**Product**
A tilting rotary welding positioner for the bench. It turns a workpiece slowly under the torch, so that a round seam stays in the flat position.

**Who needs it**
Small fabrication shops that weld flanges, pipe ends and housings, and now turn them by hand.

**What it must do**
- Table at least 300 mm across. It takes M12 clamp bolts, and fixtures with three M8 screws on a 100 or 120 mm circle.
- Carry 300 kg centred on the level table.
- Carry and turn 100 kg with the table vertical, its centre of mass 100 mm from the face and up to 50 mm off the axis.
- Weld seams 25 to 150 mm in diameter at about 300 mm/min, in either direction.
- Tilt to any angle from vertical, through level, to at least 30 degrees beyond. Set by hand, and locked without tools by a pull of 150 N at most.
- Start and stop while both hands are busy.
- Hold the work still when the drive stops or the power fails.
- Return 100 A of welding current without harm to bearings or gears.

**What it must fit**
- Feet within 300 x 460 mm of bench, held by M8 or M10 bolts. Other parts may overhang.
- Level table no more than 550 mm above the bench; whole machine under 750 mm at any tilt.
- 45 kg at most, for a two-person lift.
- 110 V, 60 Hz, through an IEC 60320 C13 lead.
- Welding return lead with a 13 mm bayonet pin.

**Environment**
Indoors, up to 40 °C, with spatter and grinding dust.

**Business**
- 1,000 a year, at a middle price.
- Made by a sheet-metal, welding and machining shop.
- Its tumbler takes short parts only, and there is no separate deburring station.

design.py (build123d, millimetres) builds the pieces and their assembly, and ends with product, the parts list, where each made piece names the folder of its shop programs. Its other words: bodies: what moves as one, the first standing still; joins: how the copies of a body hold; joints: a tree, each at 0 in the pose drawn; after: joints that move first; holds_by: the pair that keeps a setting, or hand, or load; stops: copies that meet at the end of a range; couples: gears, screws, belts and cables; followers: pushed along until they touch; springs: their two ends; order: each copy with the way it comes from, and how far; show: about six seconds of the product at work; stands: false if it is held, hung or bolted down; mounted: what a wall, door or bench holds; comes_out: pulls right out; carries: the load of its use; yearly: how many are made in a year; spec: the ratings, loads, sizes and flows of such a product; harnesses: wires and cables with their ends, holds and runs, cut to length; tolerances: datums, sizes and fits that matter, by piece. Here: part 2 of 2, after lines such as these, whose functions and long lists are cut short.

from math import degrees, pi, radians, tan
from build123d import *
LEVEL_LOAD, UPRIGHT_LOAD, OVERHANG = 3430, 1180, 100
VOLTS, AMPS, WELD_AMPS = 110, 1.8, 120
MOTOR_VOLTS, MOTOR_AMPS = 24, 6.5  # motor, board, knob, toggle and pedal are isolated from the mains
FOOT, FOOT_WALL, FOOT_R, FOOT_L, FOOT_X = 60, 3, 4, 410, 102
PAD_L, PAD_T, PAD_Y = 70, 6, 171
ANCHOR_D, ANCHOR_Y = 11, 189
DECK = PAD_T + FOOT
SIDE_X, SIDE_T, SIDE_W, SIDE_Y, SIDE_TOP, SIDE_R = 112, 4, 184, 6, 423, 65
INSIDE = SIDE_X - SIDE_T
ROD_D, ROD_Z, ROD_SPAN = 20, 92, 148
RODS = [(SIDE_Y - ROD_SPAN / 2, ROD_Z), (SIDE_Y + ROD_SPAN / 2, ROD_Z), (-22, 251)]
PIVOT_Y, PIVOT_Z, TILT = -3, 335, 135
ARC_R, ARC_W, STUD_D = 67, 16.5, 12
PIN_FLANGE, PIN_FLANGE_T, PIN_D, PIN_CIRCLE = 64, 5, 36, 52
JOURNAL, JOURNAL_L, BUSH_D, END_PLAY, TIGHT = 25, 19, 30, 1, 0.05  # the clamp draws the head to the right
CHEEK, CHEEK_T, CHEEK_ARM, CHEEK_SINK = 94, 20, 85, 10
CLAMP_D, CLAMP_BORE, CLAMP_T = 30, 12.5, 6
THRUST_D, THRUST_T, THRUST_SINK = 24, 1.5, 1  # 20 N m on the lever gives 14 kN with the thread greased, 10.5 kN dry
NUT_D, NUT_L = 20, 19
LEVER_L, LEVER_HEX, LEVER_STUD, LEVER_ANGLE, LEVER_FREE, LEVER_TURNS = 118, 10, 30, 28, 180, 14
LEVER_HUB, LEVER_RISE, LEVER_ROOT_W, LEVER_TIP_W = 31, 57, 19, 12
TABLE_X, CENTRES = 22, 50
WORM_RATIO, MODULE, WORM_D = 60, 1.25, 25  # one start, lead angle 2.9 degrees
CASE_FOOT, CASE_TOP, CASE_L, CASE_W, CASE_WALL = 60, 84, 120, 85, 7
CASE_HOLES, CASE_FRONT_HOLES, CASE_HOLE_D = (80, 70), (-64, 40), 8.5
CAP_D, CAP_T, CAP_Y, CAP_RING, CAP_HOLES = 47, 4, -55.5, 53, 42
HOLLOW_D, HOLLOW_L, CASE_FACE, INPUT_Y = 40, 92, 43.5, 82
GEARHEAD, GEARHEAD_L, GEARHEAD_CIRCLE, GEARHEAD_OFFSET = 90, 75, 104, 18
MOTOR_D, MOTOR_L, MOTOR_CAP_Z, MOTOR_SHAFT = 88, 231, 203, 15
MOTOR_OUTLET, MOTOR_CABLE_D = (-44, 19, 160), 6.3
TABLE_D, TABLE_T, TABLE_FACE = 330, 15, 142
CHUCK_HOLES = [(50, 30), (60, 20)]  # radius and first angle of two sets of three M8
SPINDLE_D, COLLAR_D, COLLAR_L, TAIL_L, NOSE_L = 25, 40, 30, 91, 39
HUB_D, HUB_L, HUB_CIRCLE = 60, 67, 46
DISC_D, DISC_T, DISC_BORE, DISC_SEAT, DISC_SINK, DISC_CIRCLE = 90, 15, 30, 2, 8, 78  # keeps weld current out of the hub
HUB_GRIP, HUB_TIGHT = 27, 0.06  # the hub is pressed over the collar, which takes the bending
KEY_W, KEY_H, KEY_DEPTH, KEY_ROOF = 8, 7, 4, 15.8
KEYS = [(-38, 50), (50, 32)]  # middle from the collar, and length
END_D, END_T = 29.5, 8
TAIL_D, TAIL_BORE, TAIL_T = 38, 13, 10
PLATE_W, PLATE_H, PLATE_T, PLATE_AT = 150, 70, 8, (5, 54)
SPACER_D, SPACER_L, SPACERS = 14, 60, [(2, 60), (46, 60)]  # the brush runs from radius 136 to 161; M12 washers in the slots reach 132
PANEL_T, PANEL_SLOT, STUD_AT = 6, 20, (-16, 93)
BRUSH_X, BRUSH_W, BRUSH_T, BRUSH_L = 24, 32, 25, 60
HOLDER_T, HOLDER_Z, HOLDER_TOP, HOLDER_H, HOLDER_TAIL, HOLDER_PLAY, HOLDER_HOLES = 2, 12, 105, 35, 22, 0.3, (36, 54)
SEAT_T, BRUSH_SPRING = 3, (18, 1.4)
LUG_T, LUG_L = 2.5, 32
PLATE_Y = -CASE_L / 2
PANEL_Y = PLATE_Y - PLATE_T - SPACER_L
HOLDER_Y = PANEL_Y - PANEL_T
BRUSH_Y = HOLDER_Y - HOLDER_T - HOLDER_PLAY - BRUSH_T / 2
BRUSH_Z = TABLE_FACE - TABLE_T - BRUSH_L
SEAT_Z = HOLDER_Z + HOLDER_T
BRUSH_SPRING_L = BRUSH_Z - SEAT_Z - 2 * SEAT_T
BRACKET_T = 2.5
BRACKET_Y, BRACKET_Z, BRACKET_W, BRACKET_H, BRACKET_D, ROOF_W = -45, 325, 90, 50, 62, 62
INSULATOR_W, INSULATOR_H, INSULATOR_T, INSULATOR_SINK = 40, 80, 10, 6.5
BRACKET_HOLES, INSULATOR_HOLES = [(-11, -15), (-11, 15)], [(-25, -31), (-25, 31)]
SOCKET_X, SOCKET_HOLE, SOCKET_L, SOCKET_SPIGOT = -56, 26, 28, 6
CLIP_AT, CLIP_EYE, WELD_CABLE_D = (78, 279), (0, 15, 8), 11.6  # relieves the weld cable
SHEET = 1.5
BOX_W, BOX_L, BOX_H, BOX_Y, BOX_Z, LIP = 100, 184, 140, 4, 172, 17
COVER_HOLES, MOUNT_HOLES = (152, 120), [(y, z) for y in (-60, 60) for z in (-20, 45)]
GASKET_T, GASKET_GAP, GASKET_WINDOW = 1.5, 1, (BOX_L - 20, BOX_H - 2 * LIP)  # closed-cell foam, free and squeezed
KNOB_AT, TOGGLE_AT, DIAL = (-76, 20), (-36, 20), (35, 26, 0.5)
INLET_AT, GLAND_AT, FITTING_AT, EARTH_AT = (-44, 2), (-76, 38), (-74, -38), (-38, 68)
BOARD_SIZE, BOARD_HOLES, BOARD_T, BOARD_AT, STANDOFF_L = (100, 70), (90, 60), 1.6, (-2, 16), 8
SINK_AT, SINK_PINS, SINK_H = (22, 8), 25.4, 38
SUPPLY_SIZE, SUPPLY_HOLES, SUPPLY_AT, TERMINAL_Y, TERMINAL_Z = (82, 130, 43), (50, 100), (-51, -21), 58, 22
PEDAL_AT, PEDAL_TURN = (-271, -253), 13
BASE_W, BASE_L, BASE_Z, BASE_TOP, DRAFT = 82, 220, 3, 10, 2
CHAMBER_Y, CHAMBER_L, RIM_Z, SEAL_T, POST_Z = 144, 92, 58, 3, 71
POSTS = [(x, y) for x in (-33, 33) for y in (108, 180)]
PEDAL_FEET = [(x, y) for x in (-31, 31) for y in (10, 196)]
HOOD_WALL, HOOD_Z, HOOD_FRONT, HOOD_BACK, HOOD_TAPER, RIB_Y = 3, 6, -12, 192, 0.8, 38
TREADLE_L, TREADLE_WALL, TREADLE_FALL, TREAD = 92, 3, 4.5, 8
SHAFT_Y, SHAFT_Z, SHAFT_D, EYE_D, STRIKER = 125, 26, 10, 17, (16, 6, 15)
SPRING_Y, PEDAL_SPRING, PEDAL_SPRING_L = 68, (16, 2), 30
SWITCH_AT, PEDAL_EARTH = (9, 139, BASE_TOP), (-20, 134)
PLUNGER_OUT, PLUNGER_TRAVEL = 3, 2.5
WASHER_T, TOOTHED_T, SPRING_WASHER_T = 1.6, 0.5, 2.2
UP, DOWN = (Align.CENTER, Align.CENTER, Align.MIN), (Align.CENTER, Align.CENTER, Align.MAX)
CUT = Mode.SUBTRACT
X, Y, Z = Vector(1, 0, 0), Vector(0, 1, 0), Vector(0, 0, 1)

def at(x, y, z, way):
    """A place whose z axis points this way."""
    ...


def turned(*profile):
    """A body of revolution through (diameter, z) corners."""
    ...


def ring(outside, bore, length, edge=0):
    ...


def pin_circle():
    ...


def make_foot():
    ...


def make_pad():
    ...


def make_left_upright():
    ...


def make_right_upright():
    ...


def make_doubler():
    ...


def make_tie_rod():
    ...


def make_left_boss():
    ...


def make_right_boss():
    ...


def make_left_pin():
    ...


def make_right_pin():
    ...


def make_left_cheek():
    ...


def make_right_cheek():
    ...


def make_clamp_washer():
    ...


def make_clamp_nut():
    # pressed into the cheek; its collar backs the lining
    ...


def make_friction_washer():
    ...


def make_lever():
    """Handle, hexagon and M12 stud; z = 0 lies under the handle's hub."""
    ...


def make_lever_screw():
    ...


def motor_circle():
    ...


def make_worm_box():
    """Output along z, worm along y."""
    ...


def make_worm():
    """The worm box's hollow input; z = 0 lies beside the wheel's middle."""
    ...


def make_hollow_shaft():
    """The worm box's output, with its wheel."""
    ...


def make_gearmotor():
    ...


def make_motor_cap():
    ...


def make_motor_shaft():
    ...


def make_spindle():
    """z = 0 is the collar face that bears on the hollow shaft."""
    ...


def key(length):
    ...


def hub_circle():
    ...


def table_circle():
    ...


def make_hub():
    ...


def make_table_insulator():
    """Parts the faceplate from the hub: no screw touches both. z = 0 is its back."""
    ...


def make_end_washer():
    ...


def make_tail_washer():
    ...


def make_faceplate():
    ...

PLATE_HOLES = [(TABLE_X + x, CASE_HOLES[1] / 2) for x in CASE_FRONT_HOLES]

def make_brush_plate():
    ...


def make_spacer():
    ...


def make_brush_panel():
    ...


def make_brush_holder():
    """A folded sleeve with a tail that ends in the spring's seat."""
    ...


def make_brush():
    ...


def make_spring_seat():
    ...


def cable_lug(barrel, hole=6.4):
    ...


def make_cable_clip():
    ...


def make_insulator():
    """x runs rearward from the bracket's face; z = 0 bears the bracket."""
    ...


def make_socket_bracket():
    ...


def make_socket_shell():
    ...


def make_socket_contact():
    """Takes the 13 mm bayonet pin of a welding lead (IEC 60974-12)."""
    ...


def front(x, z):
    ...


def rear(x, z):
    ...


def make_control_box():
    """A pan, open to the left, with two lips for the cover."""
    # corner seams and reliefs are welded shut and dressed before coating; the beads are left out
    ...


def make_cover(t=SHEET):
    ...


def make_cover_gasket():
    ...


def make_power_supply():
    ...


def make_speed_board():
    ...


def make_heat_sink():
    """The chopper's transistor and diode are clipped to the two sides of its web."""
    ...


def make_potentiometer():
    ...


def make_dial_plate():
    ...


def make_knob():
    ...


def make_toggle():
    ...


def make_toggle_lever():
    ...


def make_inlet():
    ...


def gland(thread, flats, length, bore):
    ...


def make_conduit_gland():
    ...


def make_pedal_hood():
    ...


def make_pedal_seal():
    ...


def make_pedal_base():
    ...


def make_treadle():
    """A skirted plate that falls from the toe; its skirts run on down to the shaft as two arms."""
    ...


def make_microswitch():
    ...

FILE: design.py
def make_pedal_spring():
    outside, wire = PEDAL_SPRING
    with BuildPart() as p:
        with BuildLine():
            coil = Helix(PEDAL_SPRING_L / 7, PEDAL_SPRING_L, (outside - wire) / 2)
        with BuildSketch(Plane(coil @ 0, z_dir=coil % 0)):
            Circle(wire / 2)
        sweep(is_frenet=True)
        Box(2 * outside, 2 * outside, PEDAL_SPRING_L, align=UP, mode=Mode.INTERSECT)
    return p.part


def spring(size, length):
    outside, wire = size
    return ring(outside, outside - 2 * wire, length)


# ---------------------------------------------------------------- fasteners
def socket_screw(head, d, length, key_size):
    with BuildPart() as p:
        add(turned((0, -length), (d - 1, -length), (d, 0.5 - length), *head, (0, head[-1][1])))
        with BuildSketch(Plane.XY.offset(head[-1][1])):
            RegularPolygon(key_size / 2, 6, major_radius=False)
        extrude(amount=-d / 2, mode=CUT)
    return p.part


def cap_screw(d, length):
    head, key_size = {4: (7, 3), 5: (8.5, 4), 6: (10, 5), 8: (13, 6), 12: (18, 10)}[d]
    return socket_screw([(d, 0), (head, 0), (head, d - 0.6), (head - 1.2, d)], d, length, key_size)


def sunk_screw(d, length):
    return socket_screw([(d, -0.62 * d), (2.24 * d, 0)], d, length, d / 2 + 1)


def pan_screw(d, length):
    head, high = {3: (5.6, 2.4), 4: (8, 3.1)}[d]
    with BuildPart() as p:
        add(turned((0, -length), (d, -length), (d, 0), (head, 0), (head, high), (0, high)))
        fillet(p.edges().sort_by(Axis.Z)[-1], high / 2)
        with Locations((0, 0, high)), PolarLocations(0, 2, angular_range=180):
            Box(d, d / 5, high, mode=CUT)
    return p.part


def nut(d, flats, high):
    with BuildPart() as p:
        with BuildSketch():
            RegularPolygon(flats / 2, 6, major_radius=False)
            Circle(d / 2, mode=CUT)
        extrude(amount=high)
    return p.part


def hex_bolt(d, flats, high, length):
    with BuildPart() as p:
        add(nut(d, flats, high))
        with Locations((0, 0, high)):
            Cylinder(d / 2, high + length, align=DOWN)
    return p.part


# ---------------------------------------------------------------- places
HEAD = Pos(0, PIVOT_Y, PIVOT_Z) * Rot(90, 0, 0)  # z toward the table, y toward the motor
AXIS = HEAD * Pos(TABLE_X, 0, 0)
SPINDLE = AXIS * Pos(0, 0, HOLLOW_L / 2)
WORM = AXIS * at(-CENTRES, INPUT_Y, 0, Y)
MOTOR = WORM * Pos(GEARHEAD_OFFSET, 0, 0)
CHEEKS = [AXIS * at(-CASE_TOP, 0, 0, -X), AXIS * at(CASE_FOOT, 0, 0, X)]
PINS = [Pos(s * SIDE_X, PIVOT_Y, PIVOT_Z) * Rot(90, -90 * s, 0) for s in (-1, 1)]
CLAMP = at(SIDE_X, PIVOT_Y, PIVOT_Z + ARC_R, X)
THRUST = CLAMP * Pos(0, 0, CLAMP_T - THRUST_SINK)
LEVER = THRUST * Pos(0, 0, THRUST_T + LEVER_HEX) * Rot(0, 0, LEVER_ANGLE)
TAIL, NOSE = SPINDLE * at(0, 0, -HOLLOW_L, -Z), SPINDLE * Pos(0, 0, COLLAR_L - HUB_GRIP + HUB_L)
DISC = AXIS * Pos(0, 0, TABLE_FACE - TABLE_T + DISC_SEAT - DISC_T)
PLATE, PANEL_BACK, PANEL_FACE = (HEAD * at(0, y, 0, -Y) for y in (PLATE_Y, PANEL_Y, HOLDER_Y))
BRUSH = HEAD * Pos(BRUSH_X, BRUSH_Y, 0)
STUD = PANEL_FACE * Pos(*STUD_AT)
BRACKET = Pos(-SIDE_X - INSULATOR_T, BRACKET_Y, BRACKET_Z)
INSULATOR = BRACKET * at(0, 0, 0, X)
SOCKET = BRACKET * at(SOCKET_X, 0, 0, -Y)
SOCKET_BACK = SOCKET * at(0, 0, -SOCKET_L, -Z)
LUGS = [STUD * Pos(0, 0, 5.2) * Rot(0, 0, -140), STUD * Pos(0, 0, 5.2 + LUG_T) * Rot(0, 0, -90), SOCKET_BACK * Rot(0, 0, 90)]
CLIP = at(-SIDE_X, *CLIP_AT, -X)
BOX = Pos(-SIDE_X, BOX_Y, BOX_Z)
KNOB, TOGGLE = BOX * front(*KNOB_AT), BOX * front(*TOGGLE_AT)
INLET, GLAND, FITTING = (BOX * rear(*place) for place in (INLET_AT, GLAND_AT, FITTING_AT))
EARTH = BOX * Pos(*EARTH_AT, -BOX_H / 2)
EARTH_SEAT = EARTH * Pos(0, 0, SHEET)
EARTH_NUTS = [EARTH_SEAT * Pos(0, 0, TOOTHED_T + z) for z in (0, 3.2)]  # no room is drawn for the ring terminals
BOARD = BOX * at(0, *BOARD_AT, -X)
SUPPLY = BOX * Pos(*SUPPLY_AT, SHEET - BOX_H / 2)
COVER = BOX * at(-BOX_W - GASKET_GAP, 0, 0, -X)
PEDAL = Pos(*PEDAL_AT) * Rot(0, 0, PEDAL_TURN)
PEDAL_EARTH_SEAT = PEDAL * Pos(*PEDAL_EARTH, BASE_TOP)
PEDAL_ENTRY = at(0, CHAMBER_Y + CHAMBER_L / 2, 26, Y)
SWITCH, PLUNGER = PEDAL * Pos(SWITCH_AT), at(-SWITCH_AT[0], -8, 3.5, -Y)

if __name__ == "__main__":
    foot, pad, doubler, tie_rod, seat = make_foot(), make_pad(), make_doubler(), make_tie_rod(), make_spring_seat()
    washer_8, washer_6, nut_6, nut_4 = ring(16, 8.4, 1.6), ring(12, 6.4, 1.6), nut(6, 10, 5.2), nut(4, 7, 3.2)
    rod_ends = [at(s * SIDE_X, y, z, X * s) for s in (-1, 1) for y, z in RODS]
    cheek_holes = [place * hole for place in CHEEKS for hole in GridLocations(*CASE_HOLES, 2, 2)]
    box_holes = [BOX * at(-SHEET, y, z, -X) for y, z in MOUNT_HOLES]
    cover_holes = [COVER * hole * Pos(0, 0, SHEET) for hole in GridLocations(*COVER_HOLES, 2, 2)]
    motor_holes = [MOTOR * hole * Pos(0, 0, GEARHEAD_L) for hole in motor_circle()]
    sprung = [place * Pos(0, 0, WASHER_T) for place in motor_holes + [LUGS[1] * Pos(0, 0, LUG_T)]]
    anchor = Pos(-FOOT_X, -ANCHOR_Y, PAD_T + FOOT_WALL)  # its bolt goes on into the bench
    assembly = Compound(children=[
        *[Pos(x, 0, DECK - FOOT / 2) * foot for x in (-FOOT_X, FOOT_X)],  # Foot
        *[Pos(x, 0) * Rot(0, 0, a) * Pos(0, PAD_Y) * pad for x in (-FOOT_X, FOOT_X) for a in (180, 0)],  # Pad
        Pos(-SIDE_X, 0) * make_left_upright(),  # Left upright-1
        Pos(SIDE_X, 0) * make_right_upright(),  # Right upright-1
        *[at(s * INSIDE, SIDE_Y, ROD_Z, X * -s) * doubler for s in (-1, 1)],  # Doubler
        *[at(-INSIDE, y, z, X) * tie_rod for y, z in RODS],  # Tie rod
        *[place * washer_8 for place in rod_ends],  # Rod washer
        *[place * Pos(0, 0, WASHER_T) * cap_screw(8, 20) for place in rod_ends],  # Rod screw
        anchor * washer_8,  # Anchor washer-1
        anchor * Pos(0, 0, WASHER_T) * hex_bolt(8, 13, 5.3, 10),  # Anchor bolt-1
        PINS[0] * Pos(0, 0, SIDE_T) * Rot(0, 180, 0) * make_left_boss(),  # Left boss-1
        PINS[1] * Pos(0, 0, SIDE_T) * Rot(0, 180, 0) * make_right_boss(),  # Right boss-1
        PINS[0] * make_left_pin(),  # Left pin-1
        PINS[1] * make_right_pin(),  # Right pin-1
        *[place * hole * at(0, 0, -PIN_FLANGE_T, -Z) * cap_screw(6, 12) for place in PINS for hole in pin_circle()],  # Pin screw

        AXIS * make_worm_box(),  # Worm box-1
        AXIS * at(-CENTRES, CAP_Y, 0, -Y) * ring(CAP_D, 0, CAP_T, 0.5),  # Worm cap-1
        WORM * Pos(0, 0, -INPUT_Y) * make_worm(),  # Worm-1
        AXIS * make_hollow_shaft(),  # Hollow shaft-1
        MOTOR * make_gearmotor(),  # Gearmotor-1
        *[MOTOR * at(0, s * (MOTOR_D / 2 + 5), MOTOR_CAP_Z, Y * s) * make_motor_cap() for s in (-1, 1)],  # Motor cap
        WORM * make_motor_shaft(),  # Motor shaft-1
        *[place * washer_6 for place in motor_holes],  # Motor washer
        *[place * ring(11.8, 6.1, WASHER_T) for place in sprung],  # Lock washer
        *[place * Pos(0, 0, WASHER_T) * cap_screw(6, 90) for place in sprung[:4]],  # Motor screw
        CHEEKS[0] * make_left_cheek(),  # Left cheek-1
        CHEEKS[1] * make_right_cheek(),  # Right cheek-1
        *[place * ring(BUSH_D + TIGHT, JOURNAL, CHEEK_T, 0.5) for place in CHEEKS],  # Bush
        *[place * Pos(0, 0, CHEEK_T - CHEEK_SINK) * cap_screw(8, 25) for place in cheek_holes],  # Cheek screw
        *[place * at(0, 0, -CASE_WALL, -Z) * Rot(0, 0, 30) * nut(8, 13, 6.8) for place in cheek_holes],  # Cheek nut
        CHEEKS[1] * Pos(ARC_R, 0, CHEEK_T) * make_clamp_nut(),  # Clamp nut-1
        CLAMP * at(0, 0, -SIDE_T, -Z) * make_friction_washer(),  # Friction washer-1
        CLAMP * make_clamp_washer(),  # Clamp washer-1
        THRUST * ring(THRUST_D, 12.2, THRUST_T),  # Thrust washer-1
        LEVER * make_lever(),  # Lever-1
        LEVER * Pos(0, 0, LEVER_HUB) * make_lever_screw(),  # Lever screw-1

        SPINDLE * make_spindle(),  # Spindle-1
        SPINDLE * at(SPINDLE_D / 2 - KEY_DEPTH, 0, KEYS[0][0], X) * key(KEYS[0][1]),  # Drive key-1
        SPINDLE * at(SPINDLE_D / 2 - KEY_DEPTH, 0, KEYS[1][0], X) * key(KEYS[1][1]),  # Hub key-1
        SPINDLE * Pos(0, 0, COLLAR_L - HUB_GRIP) * make_hub(),  # Hub-1
        DISC * make_table_insulator(),  # Table insulator-1
        *[DISC * hole * Pos(0, 0, DISC_T - DISC_SINK) * cap_screw(6, 16) for hole in hub_circle()],  # Hub screw
        *[DISC * hole * at(0, 0, 0, -Z) * cap_screw(6, 25) for hole in table_circle()],  # Table screw
        AXIS * Pos(0, 0, TABLE_FACE - TABLE_T) * make_faceplate(),  # Faceplate-1
        NOSE * make_end_washer(),  # End washer-1
        NOSE * Pos(0, 0, END_T) * sunk_screw(8, 25),  # End screw-1
        TAIL * make_tail_washer(),  # Tail washer-1
        TAIL * Pos(0, 0, TAIL_T) * cap_screw(12, 30),  # Tail screw-1

        PLATE * make_brush_plate(),  # Brush plate-1
        *[PLATE * Pos(*h, PLATE_T) * sunk_screw(6, 25) for h in PLATE_HOLES],  # Plate screw
        *[PLATE * at(*h, -CASE_WALL, -Z) * washer_6 for h in PLATE_HOLES],  # Plate washer
        *[PLATE * at(*h, -CASE_WALL - WASHER_T, -Z) * Rot(0, 0, 30) * nut_6 for h in PLATE_HOLES],  # Plate nut
        *[PLATE * Pos(*h, PLATE_T) * make_spacer() for h in SPACERS],  # Spacer
        PANEL_BACK * make_brush_panel(),  # Brush panel-1
        *[PANEL_FACE * Pos(*h) * washer_6 for h in SPACERS],  # Panel washer
        *[PANEL_FACE * Pos(*h, WASHER_T) * cap_screw(6, 80) for h in SPACERS],  # Panel screw
        PANEL_FACE * Pos(BRUSH_X, 0) * make_brush_holder(),  # Brush holder-1
        *[PANEL_FACE * Pos(BRUSH_X, z, HOLDER_T) * pan_screw(4, 12) for z in HOLDER_HOLES],  # Holder screw
        *[PANEL_BACK * at(BRUSH_X, z, 0, -Z) * nut_4 for z in HOLDER_HOLES],  # Holder nut
        *[BRUSH * place * seat for place in (Pos(0, 0, SEAT_Z), at(0, 0, BRUSH_Z, -Z))],  # Spring seat
        BRUSH * Pos(0, 0, SEAT_Z + SEAT_T) * spring(BRUSH_SPRING, BRUSH_SPRING_L),  # Brush spring-1
        BRUSH * Pos(0, 0, BRUSH_Z) * make_brush(),  # Brush-1
        *[place * nut_6 for place in (STUD, STUD * at(0, 0, -PANEL_T, -Z))],  # Terminal nut
        LUGS[0] * cable_lug(14),  # Lug-1
        LUGS[1] * cable_lug(12),  # Brush lug-1
        LUGS[1] * Pos(0, 0, LUG_T) * ring(18, 6.4, WASHER_T),  # Terminal washer-1
        sprung[4] * Pos(0, 0, WASHER_T) * cap_screw(6, 25),  # Terminal screw-1
        INSULATOR * make_insulator(),  # Insulator-1
        *[INSULATOR * at(*h, INSULATOR_SINK, -Z) * cap_screw(4, 8) for h in INSULATOR_HOLES],  # Insulator screw
        BRACKET * make_socket_bracket(),  # Socket bracket-1
        *[INSULATOR * Pos(*h, INSULATOR_T - INSULATOR_SINK) * cap_screw(5, 16) for h in BRACKET_HOLES],  # Bracket screw
        *[INSULATOR * at(*h, -BRACKET_T, -Z) * nut(5, 8, 4.7) for h in BRACKET_HOLES],  # Bracket nut
        SOCKET * make_socket_shell(),  # Socket shell-1
        SOCKET * make_socket_contact(),  # Socket contact-1
        SOCKET * at(0, 0, -BRACKET_T, -Z) * turned((33, 0), (40, 0), (40, 12), (18.2, 12), (18.2, 4), (33, 4)),  # Socket collar-1
        SOCKET * at(0, 0, -BRACKET_T - 12, -Z) * nut(18, 24, 6),  # Socket nut-1
        LUGS[2] * cable_lug(14, 10.5),  # Socket lug-1
        LUGS[2] * Pos(0, 0, LUG_T) * ring(18.1, 10.2, SPRING_WASHER_T),  # Socket washer-1
        LUGS[2] * Pos(0, 0, LUG_T + SPRING_WASHER_T) * hex_bolt(10, 16, 6.4, 16),  # Socket screw-1
        CLIP * make_cable_clip(),  # Cable clip-1
        CLIP * Pos(0, 0, 2) * cap_screw(4, 6),  # Clip screw-1

        BOX * make_control_box(),  # Control box-1
        *[place * ring(8, 4.3, TOOTHED_T) for place in box_holes + cover_holes + [EARTH_SEAT, PEDAL_EARTH_SEAT]],  # Earth washer
        *[place * Pos(0, 0, TOOTHED_T) * cap_screw(4, 6) for place in box_holes],  # Box screw
        *[BOARD * hole * ring(4.2, 3, STANDOFF_L) for hole in GridLocations(*BOARD_HOLES, 2, 2)],  # Standoff
        BOARD * Pos(0, 0, STANDOFF_L) * make_speed_board(),  # Speed board-1
        BOARD * Pos(*SINK_AT, STANDOFF_L + BOARD_T) * make_heat_sink(),  # Heat sink-1
        *[BOARD * hole * Pos(0, 0, STANDOFF_L + BOARD_T) * pan_screw(3, 6) for hole in GridLocations(*BOARD_HOLES, 2, 2)],  # Board screw
        SUPPLY * make_power_supply(),  # Power supply-1
        *[SUPPLY * hole * at(0, 0, -SHEET, -Z) * pan_screw(4, 6) for hole in GridLocations(*SUPPLY_HOLES, 2, 2)],  # Supply screw
        EARTH * ring(4, 0, 12),  # Earth stud-1
        *[place * nut_4 for place in EARTH_NUTS],  # Earth nut
        KNOB * make_potentiometer(),  # Potentiometer-1
        KNOB * Pos(0, 0, -8) * ring(6, 0, 23),  # Potentiometer shaft-1
        KNOB * make_dial_plate(),  # Dial plate-1
        KNOB * Pos(0, 0, DIAL[2]) * nut(9, 12, 2),  # Potentiometer nut-1
        KNOB * Pos(0, 0, 1) * make_knob(),  # Knob-1
        KNOB * Pos(0, 0, 18) * ring(16, 0, 0.5),  # Knob cap-1
        KNOB * at(0, -9, 11, -Y) * turned((0, 0), (3, 0), (3, -6), (0, -6)),  # Knob screw-1
        TOGGLE * make_toggle(),  # Toggle switch-1
        TOGGLE * Pos(0, 0, 7) * make_toggle_lever(),  # Toggle lever-1
        TOGGLE * turned((12, 0), (20, 0), (20, 3), (17, 4), (16, 7), (12, 10), (9, 10), (9, 8), (12, 8)),  # Toggle boot-1
        INLET * make_inlet(),  # Mains inlet-1
        GLAND * gland(12, 15, 22, MOTOR_CABLE_D),  # Gland-1
        GLAND * at(0, 0, -SHEET, -Z) * nut(12, 17, 5),  # Gland nut-1
        *[place * make_conduit_gland() for place in (FITTING, PEDAL * PEDAL_ENTRY)],  # Conduit gland
        FITTING * at(0, 0, -SHEET, -Z) * nut(20, 26, 5),  # Conduit nut-1
        *[COVER * hole * at(0, 0, -GASKET_GAP - SHEET, -Z) * turned((4, -0.9), (5.4, -0.9), (5.4, 0), (7.9, 0), (7.9, 2), (4, 2))
          for hole in GridLocations(*COVER_HOLES, 2, 2)],  # Clinch nut
        COVER * Pos(0, 0, -GASKET_T) * make_cover_gasket(),  # Cover gasket-1
        COVER * make_cover(),  # Cover-1
        *[place * Pos(0, 0, TOOTHED_T) * pan_screw(4, 8) for place in cover_holes],  # Cover screw

        PEDAL * make_pedal_base(),  # Pedal base-1
        *[PEDAL * Pos(*h, BASE_Z) * turned((0, 0), (14, 0), (11.8, -3), (0, -3)) for h in PEDAL_FEET],  # Rubber foot
        PEDAL * make_treadle(),  # Treadle-1
        PEDAL * Pos(0, SPRING_Y, BASE_TOP) * make_pedal_spring(),  # Pedal spring-1
        SWITCH * make_microswitch(),  # Microswitch-1
        SWITCH * PLUNGER * Pos(0, 0, -3) * ring(3, 0, 3 + PLUNGER_OUT, 0.5),  # Plunger-1
        PEDAL_EARTH_SEAT * Pos(0, 0, TOOTHED_T) * pan_screw(4, 8),  # Earth screw-1
        PEDAL * Pos(0, 0, RIM_Z - SEAL_T) * make_pedal_seal(),  # Pedal seal-1
        PEDAL * make_pedal_hood(),  # Pedal hood-1
        *[PEDAL * Pos(*h, POST_Z + HOOD_WALL) * pan_screw(4, 12) for h in POSTS],  # Hood screw
    ])


# ---------------------------------------------------------------- product
def made(material, finish, *names):
    return {n: {"folder": n.lower().replace(" ", "_"), "material": material, "finish": finish} for n in names}


def bought(what, finish, *names, **more):
    return {n: {"bought": what, "finish": finish, **more} for n in names}


def thread(male, d, pitch, z0, z1, place=Pos()):
    return {"male": male, "d": d, "pitch": pitch, "from": spot(place, 0, 0, z0), "to": spot(place, 0, 0, z1)}


def spot(place, x=0, y=0, z=0):
    return (place * Pos(x, y, z)).position


def way(place, axis=Z):
    return spot(place, *axis) - spot(place)


def put(name, side=Z, travel=40, last=1, first=1):
    copies = [name] if name[0] == "@" else [f"{name}-{k}" for k in range(first, last + 1)]
    return {"put": copies, "from": side, "travel": travel}


def unit(names, side=Z, travel=40):
    return {"put": [f"{n}-1" for n in names], "from": side, "travel": travel}


def side_frame(hand, k, inward):
    return {"group": hand, "steps": [put("Foot", Z, 40, k, k), put("Pad", -Z, 20, 2 * k, 2 * k - 1), put(f"{hand} upright"),
                                     put("Doubler", inward, 40, k, k), put(f"{hand} boss", inward)]}


GREY, BLACK, ZINC, PLASTIC = "#6c7a8c paint", "blackened steel", "zinc steel", "black plastic"
S235, FREE_CUTTING, ALLOY = "mild steel S235", "free-cutting steel 11SMnPb30", "alloy steel 42CrMo4"
WORM_BOX = "worm gearbox 050, 60:1, self-locking, sealed, 90 square input flange"
GEARMOTOR = "DC gear motor 24 V 125 W, 1800 rpm, 6:1, 90 frame"
CLAMP_LEVER = "adjustable clamping lever M12x30"
WELD_SOCKET = "weld cable panel socket 35-50, 315 A"
POT, SPDT = "potentiometer 4k7 linear 2 W", "toggle switch SPDT on-off-on 250 V 15 A"
FOOT_SWITCH = "guarded industrial foot switch, momentary, IP54, 250 V 5 A, 45 N at the toe"
PEDAL_X, PEDAL_Y = way(PEDAL, X), way(PEDAL, Y)

BRUSH_STEPS = [put("Brush panel"), put("Brush holder", -Z), put("Holder screw", -Z, 40, 2), put("Holder nut", Z, 20, 2),
               {"put": ["Spring seat-1"], "path": [-4 * Y, -30 * Z]}, put("Brush spring", -Y, 110), put("Spring seat", -Y, 70, 2, 2), put("Brush", -Y, 60),
               {"group": "terminal", "steps": [put("Terminal screw"), put("Lock washer", Z, 40, 5, 5), put("Terminal washer"),
                                               put("Brush lug"), put("Lug"), put("Terminal nut")]},
               put("@terminal", -Z), put("Terminal nut", Z, 20, 2, 2)]
HEAD_STEPS = [unit(["Worm box", "Worm cap", "Worm", "Hollow shaft"]),
              {"put": ["Gearmotor-1", "Motor shaft-1", "Motor cap-1", "Motor cap-2"], "from": Z, "travel": 50},
              put("Motor washer", Z, 170, 4), put("Lock washer", Z, 170, 4), put("Motor screw", Z, 260, 4),
              {"group": "left cheek", "steps": [put("Left cheek"), put("Bush", -X)]}, put("@left cheek", -X),
              {"group": "right cheek", "steps": [put("Right cheek"), put("Bush", X, 40, 2, 2), put("Clamp nut", X), put("Friction washer", X)]}, put("@right cheek", X),
              *[put("Cheek nut", Y if k in (2, 4, 5, 7) else -Y, 20, k, k) for k in range(1, 9)], put("Cheek screw", -X, 40, 4), put("Cheek screw", X, 40, 8, 5),
              put("Brush plate", -Z), put("Plate washer", -Y, 20, 2), put("Plate nut", -Y, 20, 2), put("Plate screw", -Z, 40, 2), put("Spacer", -Z, 40, 2),
              {"group": "brush", "steps": BRUSH_STEPS}, put("@brush", -Z), put("Panel washer", -Z, 50, 2), put("Panel screw", -Z, 120, 2)]
TABLE_STEPS = [put("Hub"), {"group": "spindle", "steps": [put("Spindle"), put("Drive key", X), put("Hub key", X)]},
               put("@spindle", Y, 80), put("End washer", -Y), put("End screw", -Y, 60),
               put("Table insulator", -Y), put("Hub screw", -Y, 40, 6), put("Faceplate", -Y), put("Table screw", Y, 40, 6)]
BOX_STEPS = [put("Control box"), put("Standoff", X, 20, 4), *[{"put": [f"Clinch nut-{k}"], "path": [5 * X, (-1) ** k * 20 * Z, -20 * X]} for k in range(1, 5)],
             put("Earth stud", -Z), put("Earth washer", Z, 20, 9, 9), {"put": ["Power supply-1"], "path": [18 * Z, -110 * X]}, put("Supply screw", -Z, 20, 4),
             unit(["Potentiometer", "Potentiometer shaft"], Y, 25), put("Dial plate", -Y), put("Potentiometer nut", -Y),
             unit(["Knob", "Knob cap"], -Y), put("Knob screw", -Z, 20),
             {"put": ["Toggle switch-1", "Toggle lever-1"], "path": [50 * Y, -90 * X]}, put("Toggle boot", -Y), put("Mains inlet", Y),
             put("Gland", Y), put("Gland nut", -Y, 15), put("Conduit gland", Y), put("Conduit nut", -Y, 15)]
SOCKET_STEPS = [put("Insulator"), put("Bracket screw", X, 30, 2), put("Socket bracket", -X), put("Bracket nut", -X, 15, 2),
                unit(["Socket shell", "Socket contact"], -Y), put("Socket collar", Y, 70), put("Socket nut", Y, 70),
                put("Socket lug", Y, 50), put("Socket washer", Y, 50), put("Socket screw", Y, 50)]
PEDAL_STEPS = [unit(["Pedal base", "Pedal seal", "Treadle", "Pedal spring", "Microswitch", "Plunger"]), put("Rubber foot", -Z, 10, 4),
               put("Earth washer", Z, 70, 10, 10), put("Earth screw", Z, 70), put("Conduit gland", PEDAL_Y, 50, 2, 2)]  # the hood is off for wiring
TABLE = ["Hollow shaft-1", "Spindle-1", "Drive key-1", "Hub key-1", "Hub-1", "Faceplate-1", "End washer-1", "End screw-1", "Tail washer-1", "Tail screw-1",
         "Table insulator-1", *[f"{name} screw-{k}" for name in ("Hub", "Table") for k in range(1, 7)]]
ROTOR, SLIDER = ["Motor shaft-1", "Worm-1"], ["Brush-1", "Spring seat-2"]


def end(copy, by, place, point, out, **more):
    return {"on": copy, "by": by, "at": spot(place, *point), "out": way(place, out), **more}


def plug(ref):
    return {"board": "Speed board-1", "ref": ref}


def terminals(x):
    return end("Power supply-1", "ferrule", SUPPLY, (x, TERMINAL_Y, TERMINAL_Z), Z, row=-X, pitch=9)


def earth_ring(out, under=1):
    """The mains earth has the first nut to itself."""
    return end("Earth stud-1", "ring M4", EARTH_NUTS[under], (0, 0, 0), out, row=Z)


def jacket_end(place):
    return {"by": "strip", "at": spot(place, 0, 0, -22), "along": way(place, -Z)}


def lug(k, copy, drawn, size=6):
    return end(copy, f"ring M{size}", LUGS[k], (LUG_L, 0, LUG_T), X, drawn=drawn)


EARTH_WIRE = "0.75 mm2 green-yellow"
HARNESSES = [
    {"name": "Brush leads", "after": "Terminal nut-2",
     "ends": {"lug": lug(1, "Terminal screw-1", "Brush lug-1"),
              **{n: end("Brush-1", "lead", BRUSH, (x, 0, BRUSH_Z), Vector(splay, -0.25, -1).normalized(), row=Z, pitch=12)
                 for n, x, splay in (("near", -13, -0.35), ("far", 13, 0.25))}},
     "runs": [["lug", 125, spot(BRUSH, -47, 2, 30), spot(BRUSH, -38, -12, 14), spot(BRUSH, -24, -16, 34), "near"],
              ["lug", 145, spot(BRUSH, -36, -2, 28), spot(BRUSH, -6, -24, 20), spot(BRUSH, 18, -12, 42), "far"]],
     "wires": [["WELD", "lug.1", f"{n}.{k}", "10 mm2 black silicone", WELD_AMPS / 4] for n in ("near", "far") for k in (1, 2)]},
    {"name": "Weld cable", "after": "Box screw-1",  # lugs and clip go on together with their cable
     "ends": {"stud": lug(0, "Terminal screw-1", "Lug-1"), "socket": lug(2, "Socket contact-1", "Socket lug-1", 10)},
     "holds": {"sleeve": {"at": spot(LUGS[0], LUG_L + 25, 0, LUG_T), "along": way(LUGS[0], X)},
               "clip": {"by": "Cable clip-1", "at": spot(CLIP, *CLIP_EYE), "along": Y}},
     "runs": [{"via": ["stud", 25, "sleeve"], "cover": "shrink"},
              ["sleeve", 610, (-62, -15, 170), (-50, 60, 150), (-60, 140, 215), (-110, 140, 260), "clip", 145, (-165, 15, 258), "socket"]],
     "wires": [["WELD", "stud.1", "socket.1", "50 mm2 black silicone", WELD_AMPS]]},
    {"name": "Mains", "after": "Board screw-1",
     "ends": {"inlet": end("Mains inlet-1", "spade 4.8", INLET, (0, 5, -27), -Z, row=Z, pitch=10), "supply": terminals(-22)},
     "runs": [{"via": ["inlet", 75, "supply"], "cover": "sleeve"}],  # a second insulation beside the 24 V wires
     "wires": [["L", "inlet.1", "supply.1", "0.75 mm2 brown", AMPS], ["N", "inlet.2", "supply.2", "0.75 mm2 blue", AMPS]]},
    {"name": "Earth", "after": "Board screw-1",
     "ends": {"inlet": end("Mains inlet-1", "spade 4.8", INLET, (0, -10, -27), -Z), "stud": earth_ring(X, 0)},
     "runs": [["inlet", 110, spot(BOX, -25, 50, -30), "stud"]], "wires": [["PE", "inlet.1", "stud.1", EARTH_WIRE]]},
    {"name": "Supply earth", "after": "Board screw-1", "ends": {"supply": terminals(-8.5), "stud": earth_ring(Vector(-0.6, -0.8, 0))},
     "runs": [["supply", 60, "stud"]], "wires": [["PE", "supply.1", "stud.1", EARTH_WIRE]]},
    {"name": "Supply", "after": "Board screw-1", "ends": {"supply": terminals(18), "board": plug("J1")}, "runs": [["supply", 60, "board"]],
     "wires": [["+24V", "supply.1", "board.1", "1 mm2 red", MOTOR_AMPS], ["GND", "supply.2", "board.2", "1 mm2 black", MOTOR_AMPS]]},
    {"name": "Speed", "after": "Board screw-1",
     "ends": {"pot": end("Potentiometer-1", "solder", KNOB, (0, -19, -10), -Y, row=X, pitch=6), "board": plug("J3")},
     "runs": [["pot", 90, "board"]],
     "wires": [[net, f"pot.{k}", f"board.{k}", f"AWG22 {colour}", 0.01] for k, net, colour in ((1, "LOW", "black"), (2, "KNOB", "yellow"), (3, "REF", "red"))]},
    {"name": "Reversing", "after": "Board screw-1",
     "ends": {"toggle": end("Toggle switch-1", "solder", TOGGLE, (0, 0, -SHEET - 27), -Z, row=Z, pitch=11), "board": plug("J5")},
     "runs": [["toggle", 70, "board"]],
     "wires": [[net, f"toggle.{k}", f"board.{k}", f"AWG24 {colour}", 0.03] for k, net, colour in ((1, "FWD", "orange"), (2, "RUN", "white"), (3, "REV", "grey"))]},
    {"name": "Motor", "after": "Board screw-1",
     "ends": {"motor": end("Gearmotor-1", "lead", MOTOR, MOTOR_OUTLET, Vector(-0.5, 0, -0.87)), "strip": jacket_end(GLAND),
              "board": {**plug("J2"), "fitted_in_place": True}, "stud": earth_ring(-X)},
     "holds": {"gland": {"by": "Gland-1", "at": spot(GLAND, 0, 0, 8), "along": Y}},
     "runs": [["motor", 520, (-83, 20, 528), (-125, 30, 468), (-200, 110, 340), (-195, 170, 250), "gland", 30, "strip"],
              ["strip", 90, "board"], ["strip", 150, spot(BOX, -90, 55, -20), "stud"]],
     "cables": [{"kind": "3x1 cable", "d": MOTOR_CABLE_D, "from": "motor", "to": "strip",
                 "cores": [["A1", "1", "1", "brown", MOTOR_AMPS], ["A2", "2", "2", "blue", MOTOR_AMPS], ["PE", "3", "3", "green-yellow", 0]]}],
     "wires": [["A1", "strip.1", "board.1", "1 mm2 brown", MOTOR_AMPS], ["A2", "strip.2", "board.2", "1 mm2 blue", MOTOR_AMPS],
               ["PE", "strip.3", "stud.1", "1 mm2 green-yellow"]]},

    {"name": "Pedal", "after": "@pedal",
     "ends": {"switch": end("Microswitch-1", "solder", SWITCH, (1, 13, 9), Y, row=PEDAL_X, pitch=10), "board": {**plug("J4"), "fitted_in_place": True, "keyed": "half the pitch of the supply plug"},
              "base": end("Earth screw-1", "ring M4", PEDAL_EARTH_SEAT, (0, 0, TOOTHED_T), Y, row=Z), "stud": earth_ring(Vector(-0.6, 0.8, 0))},
     "holds": {"pedal": {"by": "Conduit gland-2", "at": spot(PEDAL * PEDAL_ENTRY, 0, 0, 8), "along": PEDAL_Y},
               "box": {"by": "Conduit gland-1", "at": spot(FITTING, 0, 0, 8), "along": Y}},
     "runs": [["switch", 55, "pedal"], ["base", 90, "pedal"], ["box", 175, spot(BOX, -88, 60, -25), spot(BOX, -86, 20, -15), "board"], ["box", 70, "stud"],
              {"via": ["pedal", 1500, (-318, -15, 24), (-288, 35, 22), (-270, 110, 18), (-300, 240, 10), (-385, 410, 8), (-425, 540, 8),
                       (-395, 640, 8), (-310, 680, 8), (-225, 640, 8), (-186, 530, 8), (-186, 370, 20), (-186, 200, 120), "box"],
               "cover": "conduit 10", "dressed": True}],
     "wires": [["RUN", "switch.1", "board.1", "0.75 mm2 white", 0.03], ["FEED", "switch.2", "board.2", "0.75 mm2 red", 0.03], ["PE", "base.1", "stud.1", EARTH_WIRE]]},
]


def copies_in(steps):
    return [c for s in steps for c in s.get("put") or copies_in(s["steps"]) if c[0] != "@"]


product = {
    "name": "Bench welding positioner",
    "yearly": 1000,
    "pieces": {
        **made("structural steel S355", GREY, "Foot", "Left upright", "Right upright", "Socket bracket"),
        **made(S235, GREY, "Pad", "Doubler", "Left boss", "Right boss"),
        **made(S235, BLACK, "Left cheek", "Right cheek", "Brush plate"),
        **made(S235, "steel", "Faceplate", "Hub"),
        **made(FREE_CUTTING, BLACK, "Tie rod", "Spacer"),
        **made("steel C45", BLACK, "Left pin", "Right pin", "Clamp nut"),
        **made(ALLOY, BLACK, "Clamp washer"), **made(ALLOY, "steel", "Spindle"),
        **made("steel DC01", GREY, "Control box", "Cover"),
        **made("steel DC01", ZINC, "Brush holder"),
        **made("G10 laminate", "#d6c04e plastic", "Brush panel", "Insulator", "Table insulator"),
        **made("PTFE", "white plastic", "Spring seat"),
        **made("stainless steel 304", "steel", "Brush spring"),
        **made("foam", "black rubber", "Cover gasket"),
        **made("FR4", "green plastic", "Speed board"),
        **made(FREE_CUTTING, ZINC, "End washer", "Tail washer"),
        **bought(FOOT_SWITCH, "#a9abab paint", "Pedal base", material="aluminium A380",
                 threads=[*[thread(False, 4, 0.7, POST_Z, POST_Z - 11, Pos(post)) for post in POSTS],
                          thread(False, 4, 0.7, BASE_TOP, BASE_Z, Pos(PEDAL_EARTH)), thread(False, 20, 1.5, 0, -5, PEDAL_ENTRY)]),
        **bought(FOOT_SWITCH, "#a9abab paint", "Treadle", material="aluminium A380"),
        **bought(FOOT_SWITCH, "#ff9a14 plastic", "Pedal hood", material="ABS V0"),
        **bought(FOOT_SWITCH, "black rubber", "Pedal seal", "Rubber foot", material="rubber NBR"),
        **bought(FOOT_SWITCH, ZINC, "Pedal spring", material="spring steel"),
        **bought(FOOT_SWITCH, PLASTIC, "Microswitch", "Plunger", material="PBT-GF30 V0"),
        **bought("enclosed power supply 110 V AC to 24 V DC 250 W, SELV, with mains filter, overload and thermal cut-out", "aluminium", "Power supply",
                 material="aluminium", grams=500, threads=[thread(False, 4, 0.7, 0, 6, hole) for hole in GridLocations(*SUPPLY_HOLES, 2, 2)]),
        **bought("extruded heat sink SK104 38 mm, 11 K/W, with solder pins and two TO-220 clips", "black paint", "Heat sink", material="aluminium"),
        **bought("moulded brake lining friction disc 40x16x3", "#5a5048 plastic", "Friction washer", material="bakelite"),
        **bought(WORM_BOX, "#d9dbdc paint", "Worm box", material="aluminium A380", grams=2300,
                 threads=[thread(False, 6, 1, 0, -12, at(GEARHEAD_OFFSET - CENTRES, INPUT_Y, 0, Y) * hole) for hole in motor_circle()]),
        **bought(WORM_BOX, "steel", "Worm", "Hollow shaft", material="steel"),  # the wheel has a bronze rim
        **bought(WORM_BOX, "black rubber", "Worm cap", material="steel", grams=10),
        **bought(GEARMOTOR, "#97947f paint", "Gearmotor", material="steel", grams=4200),
        **bought(GEARMOTOR, "steel", "Motor shaft", material="steel", grams=80),
        **bought(GEARMOTOR, PLASTIC, "Motor cap", material="bakelite", grams=2),
        **bought(CLAMP_LEVER, "#30343a paint", "Lever", material="steel", grams=240,  # a zinc handle on a steel stud
                 threads=[thread(True, STUD_D, 1.75, -LEVER_HEX, -LEVER_HEX - LEVER_STUD)]),
        **bought(CLAMP_LEVER, ZINC, "Lever screw", material="steel"),
        **bought("PTFE-lined steel thrust washer 12x24x1.5", BLACK, "Thrust washer", material="steel"),
        **bought("bronze plain bush ISO 4379 25x30x20", "bronze", "Bush", material="phosphor bronze"),
        **bought("parallel key DIN 6885 A 8x7x50", "steel", "Drive key", material="steel C45"),
        **bought("parallel key DIN 6885 A 8x7x32", "steel", "Hub key", material="steel C45"),
        **bought("copper graphite brush 25x32 with four leads, 160 A", "#8a7068 paint", "Brush", material="graphite", grams=300),  # mostly copper by weight
        **bought("tinned copper cable lug 50 mm2 M6", "tin", "Lug", material="copper"),
        **bought("tinned copper cable lug 50 mm2 M10", "tin", "Socket lug", material="copper"),
        **bought("tinned copper open-barrel lug 35-50 mm2 M6", "tin", "Brush lug", material="copper"),
        **bought(WELD_SOCKET, PLASTIC, "Socket shell", material="bakelite"),
        **bought(WELD_SOCKET, "brass", "Socket contact", material="brass C360",
                 threads=[thread(True, 18, 1.5, -8, -SOCKET_L), thread(False, 10, 1.5, -SOCKET_L, 14 - SOCKET_L)]),
        **bought("insulating collar for weld socket 35-50", PLASTIC, "Socket collar", material="bakelite"),
        **bought("brass lock nut M18x1.5", "brass", "Socket nut", material="brass C360", threads=[thread(False, 18, 1.5, 0, 6)]),
        **bought(POT, ZINC, "Potentiometer", material="steel", grams=20, threads=[thread(True, 9, 0.75, -SHEET, 7 - SHEET)]),
        **bought(POT, PLASTIC, "Potentiometer shaft", material="PA6-GF30"),
        **bought("dial plate 35x26 for a 9 bush", "black paint", "Dial plate", material="aluminium"),
        **bought("panel nut M9x0.75", ZINC, "Potentiometer nut", material="steel", threads=[thread(False, 9, 0.75, 0, 2)]),
        **bought("fluted knob 26 for a 6 shaft", PLASTIC, "Knob", material="bakelite", threads=[thread(False, 3, 0.5, 3, 11, at(0, 0, 10, -Y))]),
        **bought("fluted knob 26 for a 6 shaft", "aluminium", "Knob cap", material="aluminium"),
        **bought(SPDT, PLASTIC, "Toggle switch", material="bakelite", grams=30, threads=[thread(True, 12, 0.75, -SHEET, 9 - SHEET)]),
        **bought(SPDT, "black rubber", "Toggle lever", material="brass C360", grams=4),
        **bought("toggle boot with nut M12x0.75", "black rubber", "Toggle boot", material="brass C360",  # rubber over nut and lever
                 threads=[thread(False, 12, 0.75, 0, 8)]),
        **bought("snap-in IEC C14 mains inlet with rocker switch and 3.15 A time-lag fuse, 250 V", PLASTIC, "Mains inlet", material="PA6 V0", grams=35),
        **bought("rubber-lined P-clip 12", ZINC, "Cable clip", material="steel", grams=6),
        **bought("GLAND M12", PLASTIC, "Gland"),
        **bought("gland lock nut M12x1.5", PLASTIC, "Gland nut", material="PA6", threads=[thread(False, 12, 1.5, 0, 5)]),
        **bought("conduit gland M20x1.5 for 14 conduit", PLASTIC, "Conduit gland", material="PA6", threads=[thread(True, 20, 1.5, 0, -8)]),
        **bought("gland lock nut M20x1.5", PLASTIC, "Conduit nut", material="PA6", threads=[thread(False, 20, 1.5, 0, 5)]),
        **bought("ISO4762 M12x30", BLACK, "Tail screw"), **bought("ISO4017 M10x16", ZINC, "Socket screw"),
        **bought("ISO4762 M8x20", BLACK, "Rod screw"), **bought("ISO4762 M8x25", BLACK, "Cheek screw"),
        **bought("ISO4762 M6x12", BLACK, "Pin screw"), **bought("ISO4762 M6x25", BLACK, "Terminal screw", "Table screw"),
        **bought("ISO4762 M6x16", BLACK, "Hub screw"),
        **bought("ISO4762 M6x80", BLACK, "Panel screw"), **bought("ISO4762 M6x90", BLACK, "Motor screw"),
        **bought("ISO4762 M4x6", BLACK, "Box screw", "Clip screw"), **bought("ISO4762 M4x8", BLACK, "Insulator screw"),
        **bought("ISO4762 M5x16", BLACK, "Bracket screw"), **bought("hexagon anchor bolt M8", ZINC, "Anchor bolt", material="steel"),
        **bought("ISO10642 M8x25", ZINC, "End screw"), **bought("ISO10642 M6x25", BLACK, "Plate screw"),
        **bought("ISO7045 M4x12", ZINC, "Holder screw", "Hood screw"), **bought("ISO7045 M4x6", ZINC, "Supply screw"),
        **bought("ISO7045 M4x8", ZINC, "Earth screw", "Cover screw"), **bought("ISO7045 M3x6", ZINC, "Board screw"),
        **bought("ISO4026 M3x6", BLACK, "Knob screw"), **bought("ISO4032 M8", ZINC, "Cheek nut"),
        **bought("ISO4032 M6", ZINC, "Plate nut", "Terminal nut"), **bought("ISO4032 M5", BLACK, "Bracket nut"),
        **bought("ISO4032 M4", ZINC, "Holder nut", "Earth nut"), **bought("ISO7089 M8", BLACK, "Rod washer", "Anchor washer"),
        **bought("ISO7089 M6", BLACK, "Motor washer", "Panel washer", "Plate washer"),
        **bought("spring lock washer DIN 127 B M6", BLACK, "Lock washer", material="spring steel"),
        **bought("spring lock washer DIN 127 B M10", ZINC, "Socket washer", material="spring steel"),
        **bought("large washer ISO 7093 M6", BLACK, "Terminal washer", material="steel"),
        **bought("toothed lock washer DIN 6798 A M4", ZINC, "Earth washer", material="steel"),
        **bought("STANDOFF M3x8", ZINC, "Standoff"), **bought("STUD M4x12", ZINC, "Earth stud"), **bought("CLINCH M4", ZINC, "Clinch nut"),
    },
    "bodies": {
        "frame": ["Foot-1"],  # the pedal lies loose at the end of its lead
        "head": [c for c in copies_in(HEAD_STEPS) if c not in TABLE + ROTOR + SLIDER] + ["Clamp washer-1", "Thrust washer-1"],
        "table": TABLE, "rotor": ROTOR, "brush": SLIDER,
        "lever": ["Lever-1", "Lever screw-1"],
        "knob": ["Knob-1", "Knob cap-1", "Knob screw-1", "Potentiometer shaft-1"],
        "toggle": ["Toggle lever-1"],
        "treadle": ["Treadle-1"],
        "plunger": ["Plunger-1"],
    },
    "joins": [  # the welds are MAG fillets, stitched on the frame; their beads are left out
        *[[f"Pad-{k}", f"Foot-{(k + 1) // 2}", "weld"] for k in range(1, 5)],
        *[[other, f"{hand} upright-1", "weld"] for k, hand in ((1, "Left"), (2, "Right")) for other in (f"Foot-{k}", f"Doubler-{k}", f"{hand} boss-1")],
        ["Spindle-1", "Hub-1", "press"],
        *[[f"{name} screw-{k}", other, "glue"] for name, other in (("Hub", "Hub-1"), ("Table", "Faceplate-1")) for k in range(1, 7)],  # thread locker
        *[[screw, "Spindle-1", "glue"] for screw in ("End screw-1", "Tail screw-1")],  # thread locker
        ["Friction washer-1", "Clamp nut-1", "glue"], ["Cover gasket-1", "Cover-1", "glue"],
        ["Bush-1", "Left cheek-1", "press"], ["Bush-2", "Right cheek-1", "press"], ["Clamp nut-1", "Right cheek-1", "press"],
        *[[f"{name}-{k}", "Control box-1", "press"] for name in ("Standoff", "Clinch nut") for k in range(1, 5)],
        ["Earth stud-1", "Control box-1", "press"], ["Mains inlet-1", "Control box-1", "snap"], ["Heat sink-1", "Speed board-1", "solder"],
        *[[f"Rubber foot-{k}", "Pedal base-1", "glue"] for k in range(1, 5)],
    ],
    "joints": [
        {"name": "tilt", "type": "hinge", "on": "frame", "moves": "head", "at": spot(HEAD), "axis": -X, "range": [0, TILT],
         "after": {"clamp": LEVER_FREE}, "holds_by": ["Friction washer-1", "Right upright-1"]},
        {"name": "clamp", "type": "screw", "on": "head", "moves": "lever", "at": spot(CLAMP), "axis": X, "pitch": 1.75,
         "range": [0, 360 * LEVER_TURNS], "comes_out": True},
        {"name": "motor", "type": "hinge", "on": "head", "moves": "rotor", "at": spot(WORM), "axis": Z},  # the gearhead's output, 300 rpm
        {"name": "table", "type": "hinge", "on": "head", "moves": "table", "at": spot(AXIS), "axis": -Y, "holds_by": ["Hollow shaft-1", "Worm box-1"]},
        {"name": "brush", "type": "slide", "on": "head", "moves": "brush", "at": spot(BRUSH, 0, 0, HOLDER_TOP), "axis": -Y,
         "range": [-3, 0]},  # it can be pushed further back, and follows about 10 of wear
        {"name": "speed", "type": "hinge", "on": "frame", "moves": "knob", "at": spot(KNOB), "axis": Y, "range": [-300, 0],
         "holds_by": ["Potentiometer shaft-1", "Potentiometer-1"]},
        {"name": "direction", "type": "hinge", "on": "frame", "moves": "toggle", "at": spot(TOGGLE, 0, 0, 7), "axis": X, "range": [-14, 14],
         "holds_by": ["Toggle lever-1", "Toggle switch-1"]},
        {"name": "pedal", "type": "hinge", "on": "frame", "moves": "treadle", "at": spot(PEDAL, 0, SHAFT_Y, SHAFT_Z), "axis": PEDAL_X, "range": [0, TREAD]},
        {"name": "plunger", "type": "slide", "on": "frame", "moves": "plunger", "at": spot(SWITCH * PLUNGER), "axis": PEDAL_Y, "range": [0, PLUNGER_TRAVEL]},
    ],
    "stops": [{"joint": "tilt", "at": 0, "between": ["Clamp nut-1", "Right upright-1"]},
              {"joint": "tilt", "at": TILT, "between": ["Clamp nut-1", "Right upright-1"]},
              {"joint": "clamp", "at": 0, "between": ["Lever-1", "Thrust washer-1"]},
              {"joint": "pedal", "at": 0, "between": ["Treadle-1", "Pedal base-1"]},
              {"joint": "pedal", "at": TREAD, "between": ["Treadle-1", "Pedal base-1"]}],
    "couples": [{"follows": "table", "drive": "motor", "ratio": 1 / WORM_RATIO, "between": ["Hollow shaft-1", "Worm-1"]}],
    "followers": [{"joint": "brush", "between": ["Brush-1", "Faceplate-1"], "toward": 1},
                  {"joint": "plunger", "between": ["Plunger-1", "Treadle-1"], "toward": -1}],
    "springs": [{"copy": "Brush spring-1", "from": ["head", spot(BRUSH, 0, 0, SEAT_Z + SEAT_T)], "to": ["brush", spot(BRUSH, 0, 0, BRUSH_Z - SEAT_T)]},
                {"copy": "Pedal spring-1", "from": ["frame", spot(PEDAL, 0, SPRING_Y, BASE_TOP)], "to": ["treadle", spot(PEDAL, 0, SPRING_Y, BASE_TOP + PEDAL_SPRING_L)]}],
    "order": [
        side_frame("Left", 1, X), put("@Left"), put("Tie rod", X, 40, 3), put("Rod washer", -X, 20, 3), put("Rod screw", -X, 40, 3),
        side_frame("Right", 2, -X), put("@Right", X, 70), put("Rod washer", X, 20, 6, 4), put("Rod screw", X, 40, 6, 4),
        {"group": "head", "steps": HEAD_STEPS}, {"put": ["@head"], "path": [-6 * X, -25 * Y, 300 * Z]},
        put("Right pin", X), put("Pin screw", X, 30, 6, 4), put("Left pin", -X, 60), put("Pin screw", -X, 30, 3),
        put("Clamp washer", X), put("Thrust washer", X), unit(["Lever", "Lever screw"], X),  # the stud is greased; the sleeve keeps that off the lining
        {"group": "socket", "steps": SOCKET_STEPS}, put("@socket", -X), put("Insulator screw", -X, 30, 2), put("Cable clip", -X), put("Clip screw", -X),
        {"group": "box", "steps": BOX_STEPS}, put("@box", -X), put("Earth washer", -X, 15, 4), put("Box screw", -X, 15, 4),
        {"group": "board", "steps": [put("Speed board"), put("Heat sink", -X)]}, put("@board", -X, 110), put("Board screw", -X, 110, 4), put("Earth nut", Z, 15),
        {"group": "table", "steps": TABLE_STEPS}, put("@table", -Y, 180), put("Tail washer", Y), put("Tail screw", Y),
        {"group": "pedal", "steps": PEDAL_STEPS}, put("@pedal"), put("Earth nut", Z, 15, 2, 2),
        put("Pedal hood", Z, 80), put("Hood screw", Z, 70, 4),
        {"group": "cover", "steps": [put("Cover"), put("Cover gasket", X)]}, put("@cover", -X), put("Earth washer", -X, 20, 8, 5), put("Cover screw", -X, 20, 4),
        put("Anchor washer", Z, 60), put("Anchor bolt", Z, 80),
    ],
    "show": [{"move": {"clamp": LEVER_FREE}, "seconds": 0.5}, {"move": {"tilt": 70}, "seconds": 1.3}, {"move": {"clamp": 0}, "seconds": 0.5},
             {"move": {"direction": -14, "speed": -60}, "seconds": 0.4}, {"move": {"pedal": TREAD}, "seconds": 0.3},
             {"move": {"motor": 90 * WORM_RATIO}, "seconds": 3.5, "steady": True}, {"move": {"pedal": 0}, "seconds": 0.3}],
    "harnesses": HARNESSES,
    "tolerances": {  # both seats are pressed into H7 bores
        "Spindle": {"features": [{"at": [0, 0, COLLAR_L / 2], "d": COLLAR_D + HUB_TIGHT, "size": "js7"}]},
        "Clamp nut": {"features": [{"at": [0, 0, -NUT_L / 2], "d": NUT_D + TIGHT, "size": "js7"}]},
    },
    "carries": [{"on": ["Faceplate-1"], "newtons": UPRIGHT_LOAD}],
    "spec": {"size": [None, None, 650], "grams": 38000, "volts": VOLTS, "watts": 125,
             "work": [{"drive": "motor", "by": "motor", "out": "table", "travel": 360 / WORM_RATIO, "newtons": 80000, "rated": 3400},
                      {"drive": "pedal", "by": "foot", "out": "plunger", "travel": 1.5, "newtons": 2}],
             "loads": [{"on": "Faceplate-1", "newtons": UPRIGHT_LOAD, "way": -Z, "at": spot(AXIS, 0, 0, TABLE_FACE + OVERHANG)},
                       {"on": "Faceplate-1", "newtons": LEVEL_LOAD, "way": Y, "at": spot(AXIS, 0, 0, TABLE_FACE)},
                       {"joint": "table", "newton_metres": 80}, {"joint": "clamp", "newtons": 200}],
             "mates": [["Hollow shaft-1", "worm box 050", spot(AXIS, 0, 0, -CASE_FACE), Y], ["Hollow shaft-1", "keyed hub 25"],
                       ["Spindle-1", "keyed shaft 25"], ["Hub-1", "keyed hub 25"],
                       *[["Faceplate-1", f"PCD {2 * radius}"] for radius, _ in CHUCK_HOLES],
                       ["Socket contact-1", "weld cable pin 13"], ["Mains inlet-1", "IEC 60320 C14"]]},
    "stands": False, "mounted": ["Pad-1", "Pad-2", "Pad-3", "Pad-4", "Anchor bolt-1"],  # under load all four pads are bolted down
}
